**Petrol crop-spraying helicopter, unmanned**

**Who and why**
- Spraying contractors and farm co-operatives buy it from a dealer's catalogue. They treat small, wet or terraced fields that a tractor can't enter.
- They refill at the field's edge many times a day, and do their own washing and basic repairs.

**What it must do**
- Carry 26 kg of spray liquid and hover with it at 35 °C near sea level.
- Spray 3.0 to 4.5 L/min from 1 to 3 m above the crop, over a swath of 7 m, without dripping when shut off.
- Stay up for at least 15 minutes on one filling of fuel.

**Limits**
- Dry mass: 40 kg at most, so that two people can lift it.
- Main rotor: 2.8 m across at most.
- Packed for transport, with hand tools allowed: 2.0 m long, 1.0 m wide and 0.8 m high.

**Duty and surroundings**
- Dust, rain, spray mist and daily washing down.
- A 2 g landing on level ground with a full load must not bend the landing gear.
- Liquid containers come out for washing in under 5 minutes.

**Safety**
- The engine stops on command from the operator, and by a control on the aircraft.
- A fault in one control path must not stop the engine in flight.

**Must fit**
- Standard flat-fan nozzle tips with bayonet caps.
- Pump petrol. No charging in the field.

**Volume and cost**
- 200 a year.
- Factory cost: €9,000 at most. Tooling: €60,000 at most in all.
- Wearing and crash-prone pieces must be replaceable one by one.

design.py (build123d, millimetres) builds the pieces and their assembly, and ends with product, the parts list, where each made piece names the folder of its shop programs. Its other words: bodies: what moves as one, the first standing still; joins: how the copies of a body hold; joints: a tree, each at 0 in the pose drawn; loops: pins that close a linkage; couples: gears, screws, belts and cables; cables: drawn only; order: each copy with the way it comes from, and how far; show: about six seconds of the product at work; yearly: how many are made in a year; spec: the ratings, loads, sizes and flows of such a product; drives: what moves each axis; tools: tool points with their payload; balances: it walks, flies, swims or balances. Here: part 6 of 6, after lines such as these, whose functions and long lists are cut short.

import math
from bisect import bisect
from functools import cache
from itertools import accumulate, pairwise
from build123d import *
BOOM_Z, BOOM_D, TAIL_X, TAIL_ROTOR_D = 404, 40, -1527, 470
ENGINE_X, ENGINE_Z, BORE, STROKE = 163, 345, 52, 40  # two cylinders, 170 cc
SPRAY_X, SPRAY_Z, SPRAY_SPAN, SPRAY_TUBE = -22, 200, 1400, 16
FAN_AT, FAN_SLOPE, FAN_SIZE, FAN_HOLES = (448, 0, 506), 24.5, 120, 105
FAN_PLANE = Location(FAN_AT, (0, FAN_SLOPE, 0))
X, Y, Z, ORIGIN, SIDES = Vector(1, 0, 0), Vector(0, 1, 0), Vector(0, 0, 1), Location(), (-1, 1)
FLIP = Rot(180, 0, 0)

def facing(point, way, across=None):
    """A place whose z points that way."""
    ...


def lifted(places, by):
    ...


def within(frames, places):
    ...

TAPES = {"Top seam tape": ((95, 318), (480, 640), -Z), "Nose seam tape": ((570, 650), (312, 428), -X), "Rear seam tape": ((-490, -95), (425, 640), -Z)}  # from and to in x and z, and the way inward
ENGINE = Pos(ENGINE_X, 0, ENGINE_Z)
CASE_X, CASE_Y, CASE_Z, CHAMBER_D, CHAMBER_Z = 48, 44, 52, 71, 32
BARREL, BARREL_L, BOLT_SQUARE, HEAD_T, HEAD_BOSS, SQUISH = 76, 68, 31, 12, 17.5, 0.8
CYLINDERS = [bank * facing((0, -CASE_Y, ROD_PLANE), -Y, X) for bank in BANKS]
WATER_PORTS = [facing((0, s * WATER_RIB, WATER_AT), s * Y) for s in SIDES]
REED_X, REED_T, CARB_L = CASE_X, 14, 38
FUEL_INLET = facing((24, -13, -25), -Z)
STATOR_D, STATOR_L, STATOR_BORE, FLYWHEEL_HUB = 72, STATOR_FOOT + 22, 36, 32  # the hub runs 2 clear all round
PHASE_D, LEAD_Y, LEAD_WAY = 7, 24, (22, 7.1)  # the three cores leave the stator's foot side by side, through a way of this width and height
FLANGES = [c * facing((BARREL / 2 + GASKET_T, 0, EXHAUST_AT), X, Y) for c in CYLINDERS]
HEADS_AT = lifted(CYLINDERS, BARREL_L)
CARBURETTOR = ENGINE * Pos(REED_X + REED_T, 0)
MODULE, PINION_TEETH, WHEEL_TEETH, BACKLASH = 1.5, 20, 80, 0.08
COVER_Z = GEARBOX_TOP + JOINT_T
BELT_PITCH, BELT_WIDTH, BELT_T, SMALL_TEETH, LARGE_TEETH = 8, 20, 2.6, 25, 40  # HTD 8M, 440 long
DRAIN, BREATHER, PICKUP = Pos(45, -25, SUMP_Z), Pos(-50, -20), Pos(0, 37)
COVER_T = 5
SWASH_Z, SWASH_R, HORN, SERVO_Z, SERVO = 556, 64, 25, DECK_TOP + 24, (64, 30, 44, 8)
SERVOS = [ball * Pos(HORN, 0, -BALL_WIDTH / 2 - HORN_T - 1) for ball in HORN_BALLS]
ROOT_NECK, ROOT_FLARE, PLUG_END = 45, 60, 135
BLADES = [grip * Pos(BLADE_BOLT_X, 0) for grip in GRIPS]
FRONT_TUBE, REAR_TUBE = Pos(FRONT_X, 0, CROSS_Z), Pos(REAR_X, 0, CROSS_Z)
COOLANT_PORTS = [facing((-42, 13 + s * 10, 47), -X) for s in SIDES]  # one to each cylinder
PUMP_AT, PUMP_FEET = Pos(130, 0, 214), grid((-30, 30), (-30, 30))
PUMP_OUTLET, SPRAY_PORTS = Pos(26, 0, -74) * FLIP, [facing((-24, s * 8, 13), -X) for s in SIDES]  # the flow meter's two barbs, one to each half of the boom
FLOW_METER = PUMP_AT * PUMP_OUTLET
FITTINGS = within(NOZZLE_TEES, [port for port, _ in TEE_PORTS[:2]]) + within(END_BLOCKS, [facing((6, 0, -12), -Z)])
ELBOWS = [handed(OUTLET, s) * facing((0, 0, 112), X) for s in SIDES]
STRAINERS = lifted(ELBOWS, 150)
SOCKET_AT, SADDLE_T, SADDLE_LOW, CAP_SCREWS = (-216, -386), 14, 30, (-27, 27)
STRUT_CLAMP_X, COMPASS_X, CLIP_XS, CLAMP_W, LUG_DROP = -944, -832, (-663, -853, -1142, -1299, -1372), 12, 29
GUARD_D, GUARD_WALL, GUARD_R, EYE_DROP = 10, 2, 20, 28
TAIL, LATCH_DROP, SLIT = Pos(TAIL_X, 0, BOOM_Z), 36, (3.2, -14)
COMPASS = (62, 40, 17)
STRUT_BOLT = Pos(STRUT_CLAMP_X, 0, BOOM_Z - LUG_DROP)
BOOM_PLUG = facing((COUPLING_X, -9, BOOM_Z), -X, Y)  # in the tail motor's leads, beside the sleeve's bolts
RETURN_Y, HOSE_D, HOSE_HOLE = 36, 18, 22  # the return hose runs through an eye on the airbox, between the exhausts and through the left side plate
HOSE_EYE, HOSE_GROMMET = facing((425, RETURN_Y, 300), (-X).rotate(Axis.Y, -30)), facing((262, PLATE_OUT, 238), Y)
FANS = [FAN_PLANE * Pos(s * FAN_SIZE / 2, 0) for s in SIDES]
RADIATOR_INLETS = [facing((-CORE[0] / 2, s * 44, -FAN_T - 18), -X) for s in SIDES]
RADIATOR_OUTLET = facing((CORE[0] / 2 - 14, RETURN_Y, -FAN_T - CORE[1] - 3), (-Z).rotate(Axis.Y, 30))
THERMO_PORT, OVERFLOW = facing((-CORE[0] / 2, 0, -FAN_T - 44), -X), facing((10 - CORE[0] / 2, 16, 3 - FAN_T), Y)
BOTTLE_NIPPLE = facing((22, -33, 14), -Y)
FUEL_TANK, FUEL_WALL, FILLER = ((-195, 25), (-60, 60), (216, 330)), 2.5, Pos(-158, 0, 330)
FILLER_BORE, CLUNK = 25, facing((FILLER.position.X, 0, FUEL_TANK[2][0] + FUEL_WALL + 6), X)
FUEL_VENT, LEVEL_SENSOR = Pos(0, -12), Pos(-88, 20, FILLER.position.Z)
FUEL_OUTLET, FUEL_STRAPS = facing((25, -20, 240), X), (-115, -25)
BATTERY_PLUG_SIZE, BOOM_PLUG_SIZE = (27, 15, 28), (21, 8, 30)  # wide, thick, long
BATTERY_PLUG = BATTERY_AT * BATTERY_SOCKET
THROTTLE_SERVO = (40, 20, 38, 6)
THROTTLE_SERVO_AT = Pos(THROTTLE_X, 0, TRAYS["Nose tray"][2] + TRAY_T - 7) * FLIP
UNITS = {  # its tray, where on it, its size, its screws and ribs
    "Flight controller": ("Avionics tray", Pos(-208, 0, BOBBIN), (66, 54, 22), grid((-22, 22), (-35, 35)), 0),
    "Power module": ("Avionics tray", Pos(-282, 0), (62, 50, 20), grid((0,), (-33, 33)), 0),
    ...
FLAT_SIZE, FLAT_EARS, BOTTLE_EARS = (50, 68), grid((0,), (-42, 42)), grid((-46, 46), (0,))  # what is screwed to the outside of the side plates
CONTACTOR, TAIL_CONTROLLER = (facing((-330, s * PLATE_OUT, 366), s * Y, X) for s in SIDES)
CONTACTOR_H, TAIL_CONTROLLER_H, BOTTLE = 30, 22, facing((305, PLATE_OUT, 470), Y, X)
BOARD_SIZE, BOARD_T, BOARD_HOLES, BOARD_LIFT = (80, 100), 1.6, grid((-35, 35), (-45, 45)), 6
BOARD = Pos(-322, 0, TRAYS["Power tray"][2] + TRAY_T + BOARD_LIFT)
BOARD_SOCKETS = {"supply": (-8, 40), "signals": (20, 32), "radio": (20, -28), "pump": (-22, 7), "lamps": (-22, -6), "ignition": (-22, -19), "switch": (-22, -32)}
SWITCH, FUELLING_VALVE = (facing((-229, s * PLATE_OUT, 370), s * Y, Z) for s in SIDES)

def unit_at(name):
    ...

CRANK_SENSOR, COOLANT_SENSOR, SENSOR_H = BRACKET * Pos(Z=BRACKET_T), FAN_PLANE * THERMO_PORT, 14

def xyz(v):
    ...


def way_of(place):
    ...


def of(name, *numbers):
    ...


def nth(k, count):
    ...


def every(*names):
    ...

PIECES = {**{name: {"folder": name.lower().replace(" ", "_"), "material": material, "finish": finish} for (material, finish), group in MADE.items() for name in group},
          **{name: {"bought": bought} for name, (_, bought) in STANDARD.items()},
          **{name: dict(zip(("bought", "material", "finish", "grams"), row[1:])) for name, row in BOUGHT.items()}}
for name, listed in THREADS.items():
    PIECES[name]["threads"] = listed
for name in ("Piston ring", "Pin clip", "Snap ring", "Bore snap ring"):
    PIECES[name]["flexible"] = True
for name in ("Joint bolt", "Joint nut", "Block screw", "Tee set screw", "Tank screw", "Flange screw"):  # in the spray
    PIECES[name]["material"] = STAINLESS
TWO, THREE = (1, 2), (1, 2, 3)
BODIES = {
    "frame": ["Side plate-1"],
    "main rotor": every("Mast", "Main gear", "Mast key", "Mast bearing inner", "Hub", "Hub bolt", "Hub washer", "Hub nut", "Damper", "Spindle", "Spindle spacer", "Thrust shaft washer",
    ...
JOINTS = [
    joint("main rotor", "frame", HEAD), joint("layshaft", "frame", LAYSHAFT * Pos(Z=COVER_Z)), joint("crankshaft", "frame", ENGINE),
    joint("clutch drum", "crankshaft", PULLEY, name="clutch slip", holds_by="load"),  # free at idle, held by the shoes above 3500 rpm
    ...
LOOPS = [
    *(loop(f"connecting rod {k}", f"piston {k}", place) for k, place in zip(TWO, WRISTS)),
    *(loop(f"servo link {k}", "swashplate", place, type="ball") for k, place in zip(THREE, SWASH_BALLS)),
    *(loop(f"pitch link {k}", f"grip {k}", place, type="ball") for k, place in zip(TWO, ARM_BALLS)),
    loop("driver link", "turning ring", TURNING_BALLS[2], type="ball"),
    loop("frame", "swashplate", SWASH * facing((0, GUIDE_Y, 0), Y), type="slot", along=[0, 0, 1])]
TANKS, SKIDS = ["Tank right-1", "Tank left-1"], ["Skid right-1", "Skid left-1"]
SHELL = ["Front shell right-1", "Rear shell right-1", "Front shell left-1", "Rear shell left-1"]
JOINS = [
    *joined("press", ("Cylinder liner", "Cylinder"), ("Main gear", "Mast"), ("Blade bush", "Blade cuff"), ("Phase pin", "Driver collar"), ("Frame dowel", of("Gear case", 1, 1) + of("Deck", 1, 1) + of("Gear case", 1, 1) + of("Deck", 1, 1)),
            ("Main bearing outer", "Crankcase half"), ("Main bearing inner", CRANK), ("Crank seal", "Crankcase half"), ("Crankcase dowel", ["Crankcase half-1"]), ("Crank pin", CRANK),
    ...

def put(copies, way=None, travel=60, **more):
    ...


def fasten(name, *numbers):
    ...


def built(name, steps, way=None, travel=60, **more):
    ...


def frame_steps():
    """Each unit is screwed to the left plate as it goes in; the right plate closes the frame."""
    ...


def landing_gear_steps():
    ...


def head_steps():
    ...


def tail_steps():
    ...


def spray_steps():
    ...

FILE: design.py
def finishing_steps():
    up = way_of(FAN_PLANE)
    steps = put(["Fan frame-1", "Fan wheel-1"], up) + put(["Fan frame-2", "Fan wheel-2"], up) + put(every("Fan guard"), up) + fasten("Fan screw")
    over_the_fans = {"turn": {"at": [ENGINE_X, 0, 620], "axis": [0, -1, 0], "angle": 3}, "path": [[4, 0, 3], [520, 0, 0]]}  # the nose is lifted, and the fans stay on
    for name, k, tapes, way in (("front shell", 1, list(TAPES)[:2], over_the_fans), ("rear shell", 2, list(TAPES)[2:], {"path": [[-180, 0, 0], [0, 0, 480]]})):
        shell = put(SHELL[k - 1]) + put(SHELL[k + 1], Y) + [step for tape in tapes for step in put(f"{tape}-1", TAPES[tape][2], 40)]
        steps += built(name, shell + put(of("Grommet", k, k + 4), -Y, 20) + put(of("Grommet", k + 2, k + 6), Y, 20), **way)
    steps += fasten("Shell screw")
    for k, out in zip(TWO, (-Y, Y)):
        tank = put(TANKS[k - 1]) + [step for n in nth(k, 4) for step in put(of("Tank boss", n) + of("Tank boss insert", n), -X if n % 2 else X)]
        tank += put(of("Tank grommet", *nth(k, 2)), X) + put(f"Level gauge-{k}", X)
        tank += put(f"Tank valve-{k}", -Z) + put(f"Filler neck-{k}", Z) + put(f"Tank lid-{k}", Z) + put(f"Tank handle-{k}", Z) + fasten("Handle screw", *nth(k, 2))
        plate = put(f"Outer cradle plate-{k}") + put(of("Bumper", *nth(k, 4)), -out) + fasten("Bumper screw", *nth(k, 4))
        steps += built(f"tank {k}", tank, path=[[0, 0, 2.5], xyz(260 * out)]) + fasten("Tank screw", *nth(k, 2)) + built(f"outer cradle plate {k}", plate, out) + fasten("Thumb screw", *nth(k, 2))
        steps += put(f"Tank outlet-{k}", path=[[0, 0, -7], [-6, 0, -4], xyz(-24 * X - 8 * out - 10 * Z), [0, 0, -60]])
        steps += put(f"Suction tube-{k}", way_of(ELBOWS[k - 1]), 24) + put(f"Strainer-{k}", way_of(ELBOWS[k - 1]), 20)
    for k, place in zip(TWO, BLADES):
        up, out = place.z_axis.direction, place.x_axis.direction
        blade = put(f"Main blade-{k}") + put(f"Blade core-{k}", -out, PLUG_END) + put(f"Blade tip-{k}", out) + fasten("Tip screw", *nth(k, 2))
        blade += put(f"Blade cuff-{2 * k - 1}", up) + put(f"Blade cuff-{2 * k}", -up) + put(f"Blade bush-{k}", up) + put(of("Blade rivet", *nth(k, 4)), up, 30)
        blade += put(f"Lag washer-{2 * k - 1}", up) + put(f"Lag washer-{2 * k}", -up)
        steps += built(f"blade {k}", blade, out) + fasten("Blade bolt", k) + put(f"Blade washer-{k}", -up, 24) + put(f"Blade nut-{k}", -up, 24)
    return steps


# ---------------------------------------------------------------- hoses and cables
def cable(d, finish, *points):
    """Through these points of the frame; a place gives an end, which the cable leaves along its z."""
    spots = [p.position if isinstance(p, Location) else Vector(p) for p in points]
    ways = [((b - here).normalized() + (here - a).normalized()).normalized() for a, here, b in zip(spots, spots[1:], spots[2:])]
    first, last = (p.z_axis.direction if isinstance(p, Location) else (near - Vector(p)).normalized() for p, near in ((points[0], spots[1]), (points[-1], spots[-2])))
    return {"d": d, "finish": finish, "through": [["frame", xyz(p), xyz(way)] for p, way in zip(spots, [first, *ways, -last])]}


def cores(d, finishes, *points):
    """Single cores side by side, one of each finish; they leave the first place in a row along its y, and don't twist."""
    rows = [(Vector(p), Vector(way)) for _, p, way in cable(d, None, *points)["through"]]
    sides = [points[0].y_axis.direction]
    for (_, a), (_, b) in zip(rows, rows[1:]):
        sides.append(sides[-1] - (a + b) * (sides[-1].dot(b) / (1 + a.dot(b))))
    shifts = [(k - (len(finishes) - 1) / 2) * (d + 0.2) for k in range(len(finishes))]
    return [{"d": d, "finish": finish, "through": [["frame", xyz(p + side * shift), xyz(way)] for (p, way), side in zip(rows, sides)]} for shift, finish in zip(shifts, finishes)]


def socket(name, y=0, end=1):
    """In a unit's front socket, or its rear one."""
    length, _, height = UNITS[name][2]
    return unit_at(name) * Pos(end * (length / 2 - 11), y, height - 5)


def flat_socket(place, height, y):
    return place * facing((FLAT_SIZE[0] / 2 - 5, y, height / 2), X, -Z)


def plug_end(place, size, end):
    return place * (ORIGIN if end > 0 else FLIP) * Pos(Z=size[2] / 2)


def mirrored(side, *points):
    return [(x, side * y, z) for x, y, z in points]


BOARD_PLUGS = {name: BOARD * Pos(x, y, BOARD_T) for name, (x, y) in BOARD_SOCKETS.items()}
BARBS = lifted(within(CYLINDERS, WATER_PORTS), 24)  # right lower, right upper, left upper, left lower
VIOLET, CLEAR, PETROL, LEAD = "#35209a plastic", "#e8e8e4 plastic", "#d8c860 plastic", "black rubber"
PAIR, PHASES = ("#b02020 plastic", LEAD), (LEAD,) * 3
STATOR_LEADS = ENGINE * facing((-STATOR_D / 2, LEAD_Y, -CASE_Z - LEAD_WAY[1] / 2), -X, Z)
SERVO_LEAD = facing((SERVO[0] - SERVO[1] / 2, 0, -34), X)
# 48 V, 60 A (160 A to start): battery (own fuse) -> plug -> contactor -> generator controller <-> starter-generator, all in silicone cores of 10 mm2 (d 7).
#     The controller's fused outputs: 50 A -> tail controller -> boom plug -> tail motor (42 A peak, cores of 5 mm2, d 5); 5 A -> pump controller -> spray pump (2 A); 10 A -> power module;
#     7.5 A -> the two fans (2 A each), whose speed it sets by the coolant's temperature; without a command they run flat out.
# 12 V, 25 A: power module -> autopilot's servo rail -> three swash servos (5 A peak each), throttle servo, radar; -> switch board, with a fuse for each of
#     coolant pump (2 A), lamps (1.6 A) and ignition box (0.7 A) -> two spark plugs.
# 5 V, 3 A: power module -> autopilot -> radio link, compass, rotor speed pickup, coolant sensor, fuel level sensor; ignition box -> crank sensor; pump controller -> flow meter.
# Signals: the autopilot has a lead to the switch board and to each controller. It starts, stops and meters the spray pump; below 0.7 bar the nozzles shut.
# Stop: the ignition is off unless the switch board's own controller holds it on. It listens to the autopilot's pulses and, by a lead of its own, to the radio's engine channel;
#     it cuts the spark if either brings the operator's stop, a 32-bit code received twice running, if both are silent for 0.5 s, or if it hangs or loses its supply. With the radio silent the autopilot can still land the helicopter; with the autopilot silent the engine runs on, but nothing steers.
#     For work on the ground, one pole of the ignition switch breaks the ignition's feed, the other drops the contactor, which cuts tail motor, starter and pump from the battery.
# Hose clips, cable ties and the plugs of the light leads aren't drawn
CABLES = [
    cable(HOSE_D, VIOLET, FRONT_TUBE * COOLANT_PORTS[0], (165, -48, 139), (164, -115, 169), BARBS[0]),
    cable(HOSE_D, VIOLET, FRONT_TUBE * COOLANT_PORTS[1], (182, 36, 174), (170, 92, 208), BARBS[3]),
    *(cable(HOSE_D, VIOLET, barb, *mirrored(s, (176, 96, 496), (224, 62, 539)), FAN_PLANE * inlet * Pos(Z=20)) for s, barb, inlet in zip(SIDES, BARBS[1:3], RADIATOR_INLETS)),
    cable(HOSE_D, "#b8b4ae plastic", FAN_PLANE * RADIATOR_OUTLET * Pos(Z=20), *(HOSE_EYE.position + HOSE_EYE.z_axis.direction * run for run in (-14, 0, 26)), (362, 18, 262), (318, -2, 246), (274, 14, 239),
          *(HOSE_GROMMET.position + Y * run for run in (-22, 0, 14)), (259, 122, 226), (256, 136, 196), (255, 120, 170), FRONT_TUBE * facing((0, 88, 47), Y)),
    cable(5, CLEAR, FAN_PLANE * OVERFLOW, (321, 66, 529), BOTTLE * BOTTLE_NIPPLE),
    *(cable(12, CLEAR, strainer * Pos(Z=32), *mirrored(s, (152, 81, 158)), PUMP_AT * facing((26, s * 44, -39), s * Y)) for s, strainer in zip(SIDES, STRAINERS)),
    *(cable(8, CLEAR, FLOW_METER * port, *mirrored(s, (43, 47, 112), (-12, 54, 165)), FITTINGS[n] * Pos(Z=6)) for s, port, n in zip(SIDES, SPRAY_PORTS[::-1], (1, 4))),
    *(cable(8, CLEAR, FITTINGS[a] * Pos(Z=6), (SPRAY_X, s * 264, 170), FITTINGS[b] * Pos(Z=6)) for s, a, b in ((-1, 0, 3), (1, 5, 6))),
    *(cable(8, CLEAR, FITTINGS[a] * Pos(Z=6), *mirrored(s, (-32, 511, 177), (-111, 645, 197)), FITTINGS[b] * Pos(Z=6)) for s, a, b in ((-1, 2, 8), (1, 7, 9))),

    cable(5, PETROL, FUELLING_VALVE * Pos(Z=-18) * FLIP, (-220, 29, 368), (-198, 12, 374), (-168, 2, 376), FILLER * Pos(Z=29)),
    cable(5, PETROL, FILLER * FUEL_VENT * Pos(Z=29), (-181, -13, 382), (-209, -14, 354), (-202, -10, 290), (-214, 0, 230), (-214, 6, 150)),
    cable(5, PETROL, CLUNK * Pos(Z=10), (-70, -10, 226), FUEL_OUTLET * Pos(Z=-16) * FLIP),
    cable(5, PETROL, FUEL_OUTLET * Pos(Z=14), (90, -20, 226), (160, -18, 224), (228, -16, 224), (253, -15, 238), (254, -13, 270), CARBURETTOR * FUEL_INLET),
    *(cable(5, LEAD, head * facing((-22, 0, HEAD_BOSS + 28), -X), *mirrored(s, (112, 136, 366), (118, 100, 420), (140, 92, 500), (146, 46, 522)), socket("Ignition box", s * 16, -1)) for s, head in zip(SIDES, HEADS_AT)),
    *cores(PHASE_D, PHASES, STATOR_LEADS, *(STATOR_LEADS.position - X * run for run in (14, 30)), (56, 36, 272), (20, 68, 256), (-26, 87, 258), (-176, 81, 263), (-250, 96, 294), (-269, 92, 349), (-263, 47, 363),
           socket("Generator controller", 16, -1)),
    *cores(7, PAIR, plug_end(BATTERY_PLUG, BATTERY_PLUG_SIZE, 1), (-120, -90, 166), (-170, -92, 170), (-209, -84, 206), (-221, -84, 280), (-254, -88, 334), flat_socket(CONTACTOR, CONTACTOR_H, -14)),
    *cores(7, PAIR, flat_socket(CONTACTOR, CONTACTOR_H, 14), (-264, -70, 388), (-256, -26, 372), socket("Generator controller", -19, -1)),
    *cores(5, PAIR, socket("Generator controller", -4, -1), (-272, 22, 362), (-272, 62, 360), flat_socket(TAIL_CONTROLLER, TAIL_CONTROLLER_H, 12)),
    *cores(5, PHASES, flat_socket(TAIL_CONTROLLER, TAIL_CONTROLLER_H, -12), (-271, 63, 391), (-244, 44, 391), (SOCKET_AT[0] + 4, 43, 387), (-177, 20, 399), (-190, -8, 403), (-250, -9, BOOM_Z),
           plug_end(BOOM_PLUG, BOOM_PLUG_SIZE, -1)),
    *cores(5, PHASES, plug_end(BOOM_PLUG, BOOM_PLUG_SIZE, 1), TAIL * facing((29, -7.5, 0), X, Y)),
    cable(5, LEAD, socket("Generator controller", -10), (-242, -37, 373), (-245, -50, 429), (-247, -45, 511), socket("Power module", -12)),
    *cores(3, PAIR, socket("Power module"), (-248, 0, 484), socket("Flight controller", 0, -1)),
    *cores(3, PAIR, socket("Power module", 12, -1), (-302, 36, 474), (-316, 49, 418), (-296, 50, 382), BOARD_PLUGS["supply"]),
    cable(5, LEAD, socket("Generator controller", 16), (-200, 30, 348), (-160, 42, 348), (-60, 42, 341), (18, 26, 340), (52, 10, 304), (61, 10, 264), socket("Pump controller", -2, -1)),
    cable(5, LEAD, socket("Pump controller", 8), (106, 44, 250), (130, 52, 220), (89, 52, 186), (62, 16, 178), PUMP_AT * facing((-50, 0, -39), -X)),
    cable(3, LEAD, socket("Pump controller"), (108, 36, 250), (135, 49, 214), (136, 48, 160), (150, 36, 136), FLOW_METER * facing((0, -15, 10), -Y)),
    cable(3, LEAD, socket("Flight controller", -4), (-168, -14, 484), (-162, -28, 444), (-130, -34, 352), (-40, -36, 340), (26, -12, 338), (54, 0, 296), (62, 2, 260), socket("Pump controller", -9, -1)),
    cable(3, LEAD, socket("Flight controller", -15, -1), (-240, -32, 484), (-242, -48, 441), (-228, -38, 366), socket("Generator controller", -18)),
    cable(3, LEAD, socket("Flight controller", 16, -1), (-238, 34, 486), (-245, 49, 441), (-256, 62, 402), (-276, 80, 372), flat_socket(TAIL_CONTROLLER, TAIL_CONTROLLER_H, 1)),
    cable(3, LEAD, socket("Receiver"), (-305, 6, 492), (-250, 8, 500), socket("Flight controller", 7, -1)),
    cable(3, LEAD, socket("Flight controller", 12, -1), (-242, 28, 488), (-250, 44, 441), (-288, 32, 380), BOARD_PLUGS["signals"]),
    cable(3, LEAD, BOARD_PLUGS["switch"], (-325, -36, 346), (-262, -34, 390), (-236, -38, 378), SWITCH * Pos(3, 0, -18) * FLIP),
    cable(3, LEAD, SWITCH * Pos(-3, 0, -18) * FLIP, (-241, -42, 364), (-262, -60, 364), (-279, -82, 366), flat_socket(CONTACTOR, CONTACTOR_H, 0)),
    *(cable(4, LEAD, socket("Flight controller", s * 16), *mirrored(s, (-149, 48, 503), (-98, 82, 496), (70, 78, 497), (128, 46, 503)), servo * SERVO_LEAD) for s, servo in zip((1, -1), SERVOS)),
    cable(4, LEAD, socket("Flight controller", 4), (-174, 16, 498), SERVOS[2] * SERVO_LEAD),
    cable(3, LEAD, socket("Flight controller", -12), (-160, -43, 506), (-90, -75, 503), (70, -78, 503), (190, -52, 506), (250, -12, 478), THROTTLE_SERVO_AT * Pos(22, 0, -THROTTLE_SERVO[2]) * FLIP),
    cable(3, LEAD, socket("Flight controller", 12), (-160, 51, 508), (-90, 76, 503), (70, 78, 503), (170, 56, 514), (236, 14, 510), COOLANT_SENSOR * Pos(Z=SENSOR_H)),
    cable(3, LEAD, socket("Flight controller", 8), (-170, 28, 484), (-152, 54, 440), (-70, 60, 426), (-16, 46, 434), PICKUP * Pos(Z=COVER_Z + COVER_T + 14)),
    cable(3, LEAD, socket("Flight controller"), (-168, 10, 484), (-158, 18, 440), (-136, 14, 394), (-100, 20, 364), LEVEL_SENSOR * Pos(Z=10)),
    cable(3, LEAD, CRANK_SENSOR * Pos(Z=SENSOR_H), (66, -16, 280), (84, -40, 340), (90, -44, 396), (100, -62, 430), (128, -56, 468), (140, -30, 504), socket("Ignition box", -8, -1)),
    cable(4, LEAD, socket("Generator controller", 24), (-230, 34, 355), (-238, 54, 398), (-241, 44, 441), (-229, 54, 468), (-212, 68, 492), (-160, 80, 503), (-60, 80, 510), (180, 79, 504), (270, 77, 511), (330, 71, 519), FANS[0] * facing((-20, FAN_SIZE / 2, -20), (-1, 0.3, 0))),
    cable(4, LEAD, FANS[0] * facing((20, FAN_SIZE / 2, -20), (1, 0.4, 0)), FANS[1] * facing((-20, FAN_SIZE / 2, -20), (-1, 0.4, 0))),
    cable(3, LEAD, socket("Receiver", 8, -1), (-356, 26, 484), (-329, 44, 476), (-324, 46, 432), (-296, 8, 372), BOARD_PLUGS["radio"]),
    cable(3, LEAD, BOARD_PLUGS["ignition"], (-334, -36, 372), (-318, -46, 437), (-270, -60, 486), (-160, -76, 496), (-60, -78, 509), (130, -70, 512), (178, -22, 516), socket("Ignition box")),
    cable(5, LEAD, BOARD_PLUGS["pump"], (-314, -10, 340), (-230, -52, 342), (-60, -54, 341), (30, -54, 336), (104, -54, 276), (128, -52, 218), (170, -66, 190), (236, -70, 172), FRONT_TUBE * facing((0, -44, 47), -Y)),
    cable(5, LEAD, BOARD_PLUGS["lamps"], (-314, -22, 334), (-230, -58, 336), (-60, -60, 338), (30, -60, 330), (98, -50, 276), (133, -47, 215), (170, -66, 178), (236, -62, 112), FRONT_TUBE * facing((24, -40, -16), -X)),
    cable(4, LEAD, REAR_TUBE * facing((-30, -20, -10), Z), (-345, -30, 220), (-374, -38, 296), (-345, -46, 380), (-322, -42, 441), (-280, -24, 492), (-242, -8, 494), socket("Flight controller", -6, -1)),
    cable(3.5, LEAD, facing((COMPASS_X + COMPASS[0] / 2 + 8.5, 0, BOOM_Z + 34.5), X), (-762, -22, 424), (-720, -16, 382), (CLIP_XS[0], -2, BOOM_Z - EYE_DROP), (-520, -12, 378), (SOCKET_AT[1], -43, 387), (-326, -48, 430), (-300, -42, 486),
          (-244, -16, 500), socket("Flight controller", -11, -1)),
    cable(3.5, LEAD, STRUT_BOLT * facing((12, 0, -20), Z), (-900, 0, 378), (CLIP_XS[1], 0, BOOM_Z - EYE_DROP), (-832, -13, 380), (-780, -4, 374), (CLIP_XS[0], 2, BOOM_Z - EYE_DROP), (-520, 8, 378), (SOCKET_AT[1], 43, 387),
          (-340, 14, 352), BOARD_PLUGS["lamps"])]

RATIO, GENERATOR_DRAG = WHEEL_TEETH / PINION_TEETH * LARGE_TEETH / SMALL_TEETH, 2  # the engine gives 14 N m, 17 at most, of which the generator takes 2
product = {
    "name": "Crop-spraying helicopter",
    "yearly": 200,
    "pieces": PIECES,
    "bodies": BODIES,
    "joins": JOINS,
    "joints": JOINTS,
    "loops": LOOPS,
    "couples": [{"follows": "layshaft", "drive": "main rotor", "ratio": -WHEEL_TEETH / PINION_TEETH, "between": ["Pinion shaft-1", "Main gear-1"]},
                {"follows": "crankshaft", "drive": "layshaft", "between": ["Small pulley-1", "Large pulley-1"], "belt": "Belt-1"}],
    "drives": [{"joint": "main rotor", "by": ["Cylinder-1", "Piston-1"], "rated": round((14 - GENERATOR_DRAG) * RATIO * 0.95), "peak": round((17 - GENERATOR_DRAG) * RATIO * 0.95), "speed": 6900},
               {"joint": "tail rotor", "by": ["Tail motor stator-1", "Tail motor bell-1"], "rated": 1.8, "peak": 2.4, "speed": 45000},
               *({"joint": f"servo {k}", "by": [f"Servo-{k}", f"Servo shaft-{k}"], "rated": 5, "peak": 7.5, "speed": 400} for k in THREE),
               {"joint": "throttle", "by": ["Throttle servo-1", "Throttle servo shaft-1"], "rated": 1, "peak": 1.5, "speed": 400},
               *({"joint": f"fan {k}", "by": [f"Fan frame-{k}", f"Fan wheel-{k}"], "rated": 0.06, "peak": 0.08, "speed": 69000} for k in TWO)],
    "tools": [{"on": tank, "at": [-46, s * 196, 376], "payload_kg": 13} for s, tank in zip(SIDES, TANKS)],
    "balances": True,
    "cables": CABLES,
    "order": frame_steps() + landing_gear_steps() + head_steps() + tail_steps() + spray_steps() + finishing_steps(),
    "show": [{"move": {"throttle": 30, "main rotor": -180, "tail rotor": -900, "fan 1": 720, "fan 2": 720}, "seconds": 1.5, "steady": True},
             {"move": {"servo 1": -16, "servo 2": 16, "servo 3": -16, "main rotor": -540, "tail rotor": -2700, "fan 1": 1440, "fan 2": 1440}, "seconds": 1.5, "steady": True},
             {"move": {"servo 1": 12, "servo 2": -12, "servo 3": -8, "main rotor": -900, "tail rotor": -4500, "fan 1": 2160, "fan 2": 2160}, "seconds": 1.5, "steady": True},
             {"move": {"servo 1": 0, "servo 2": 0, "servo 3": 0, "throttle": -20, "main rotor": -1080, "tail rotor": -5400, "fan 1": 2880, "fan 2": 2880}, "seconds": 1.5, "steady": True}],
    "spec": {"grams": 36000, "volts": 48,
             "flows": [{"of": "air", "bar": 0.4, "in": xyz(CARBURETTOR * Pos(CARB_L + 10, 0)), "out": xyz(FLANGES[0]), "open": {"main rotor": round(-90 / RATIO, 1), "throttle": 40}, "bore": 6}]}}
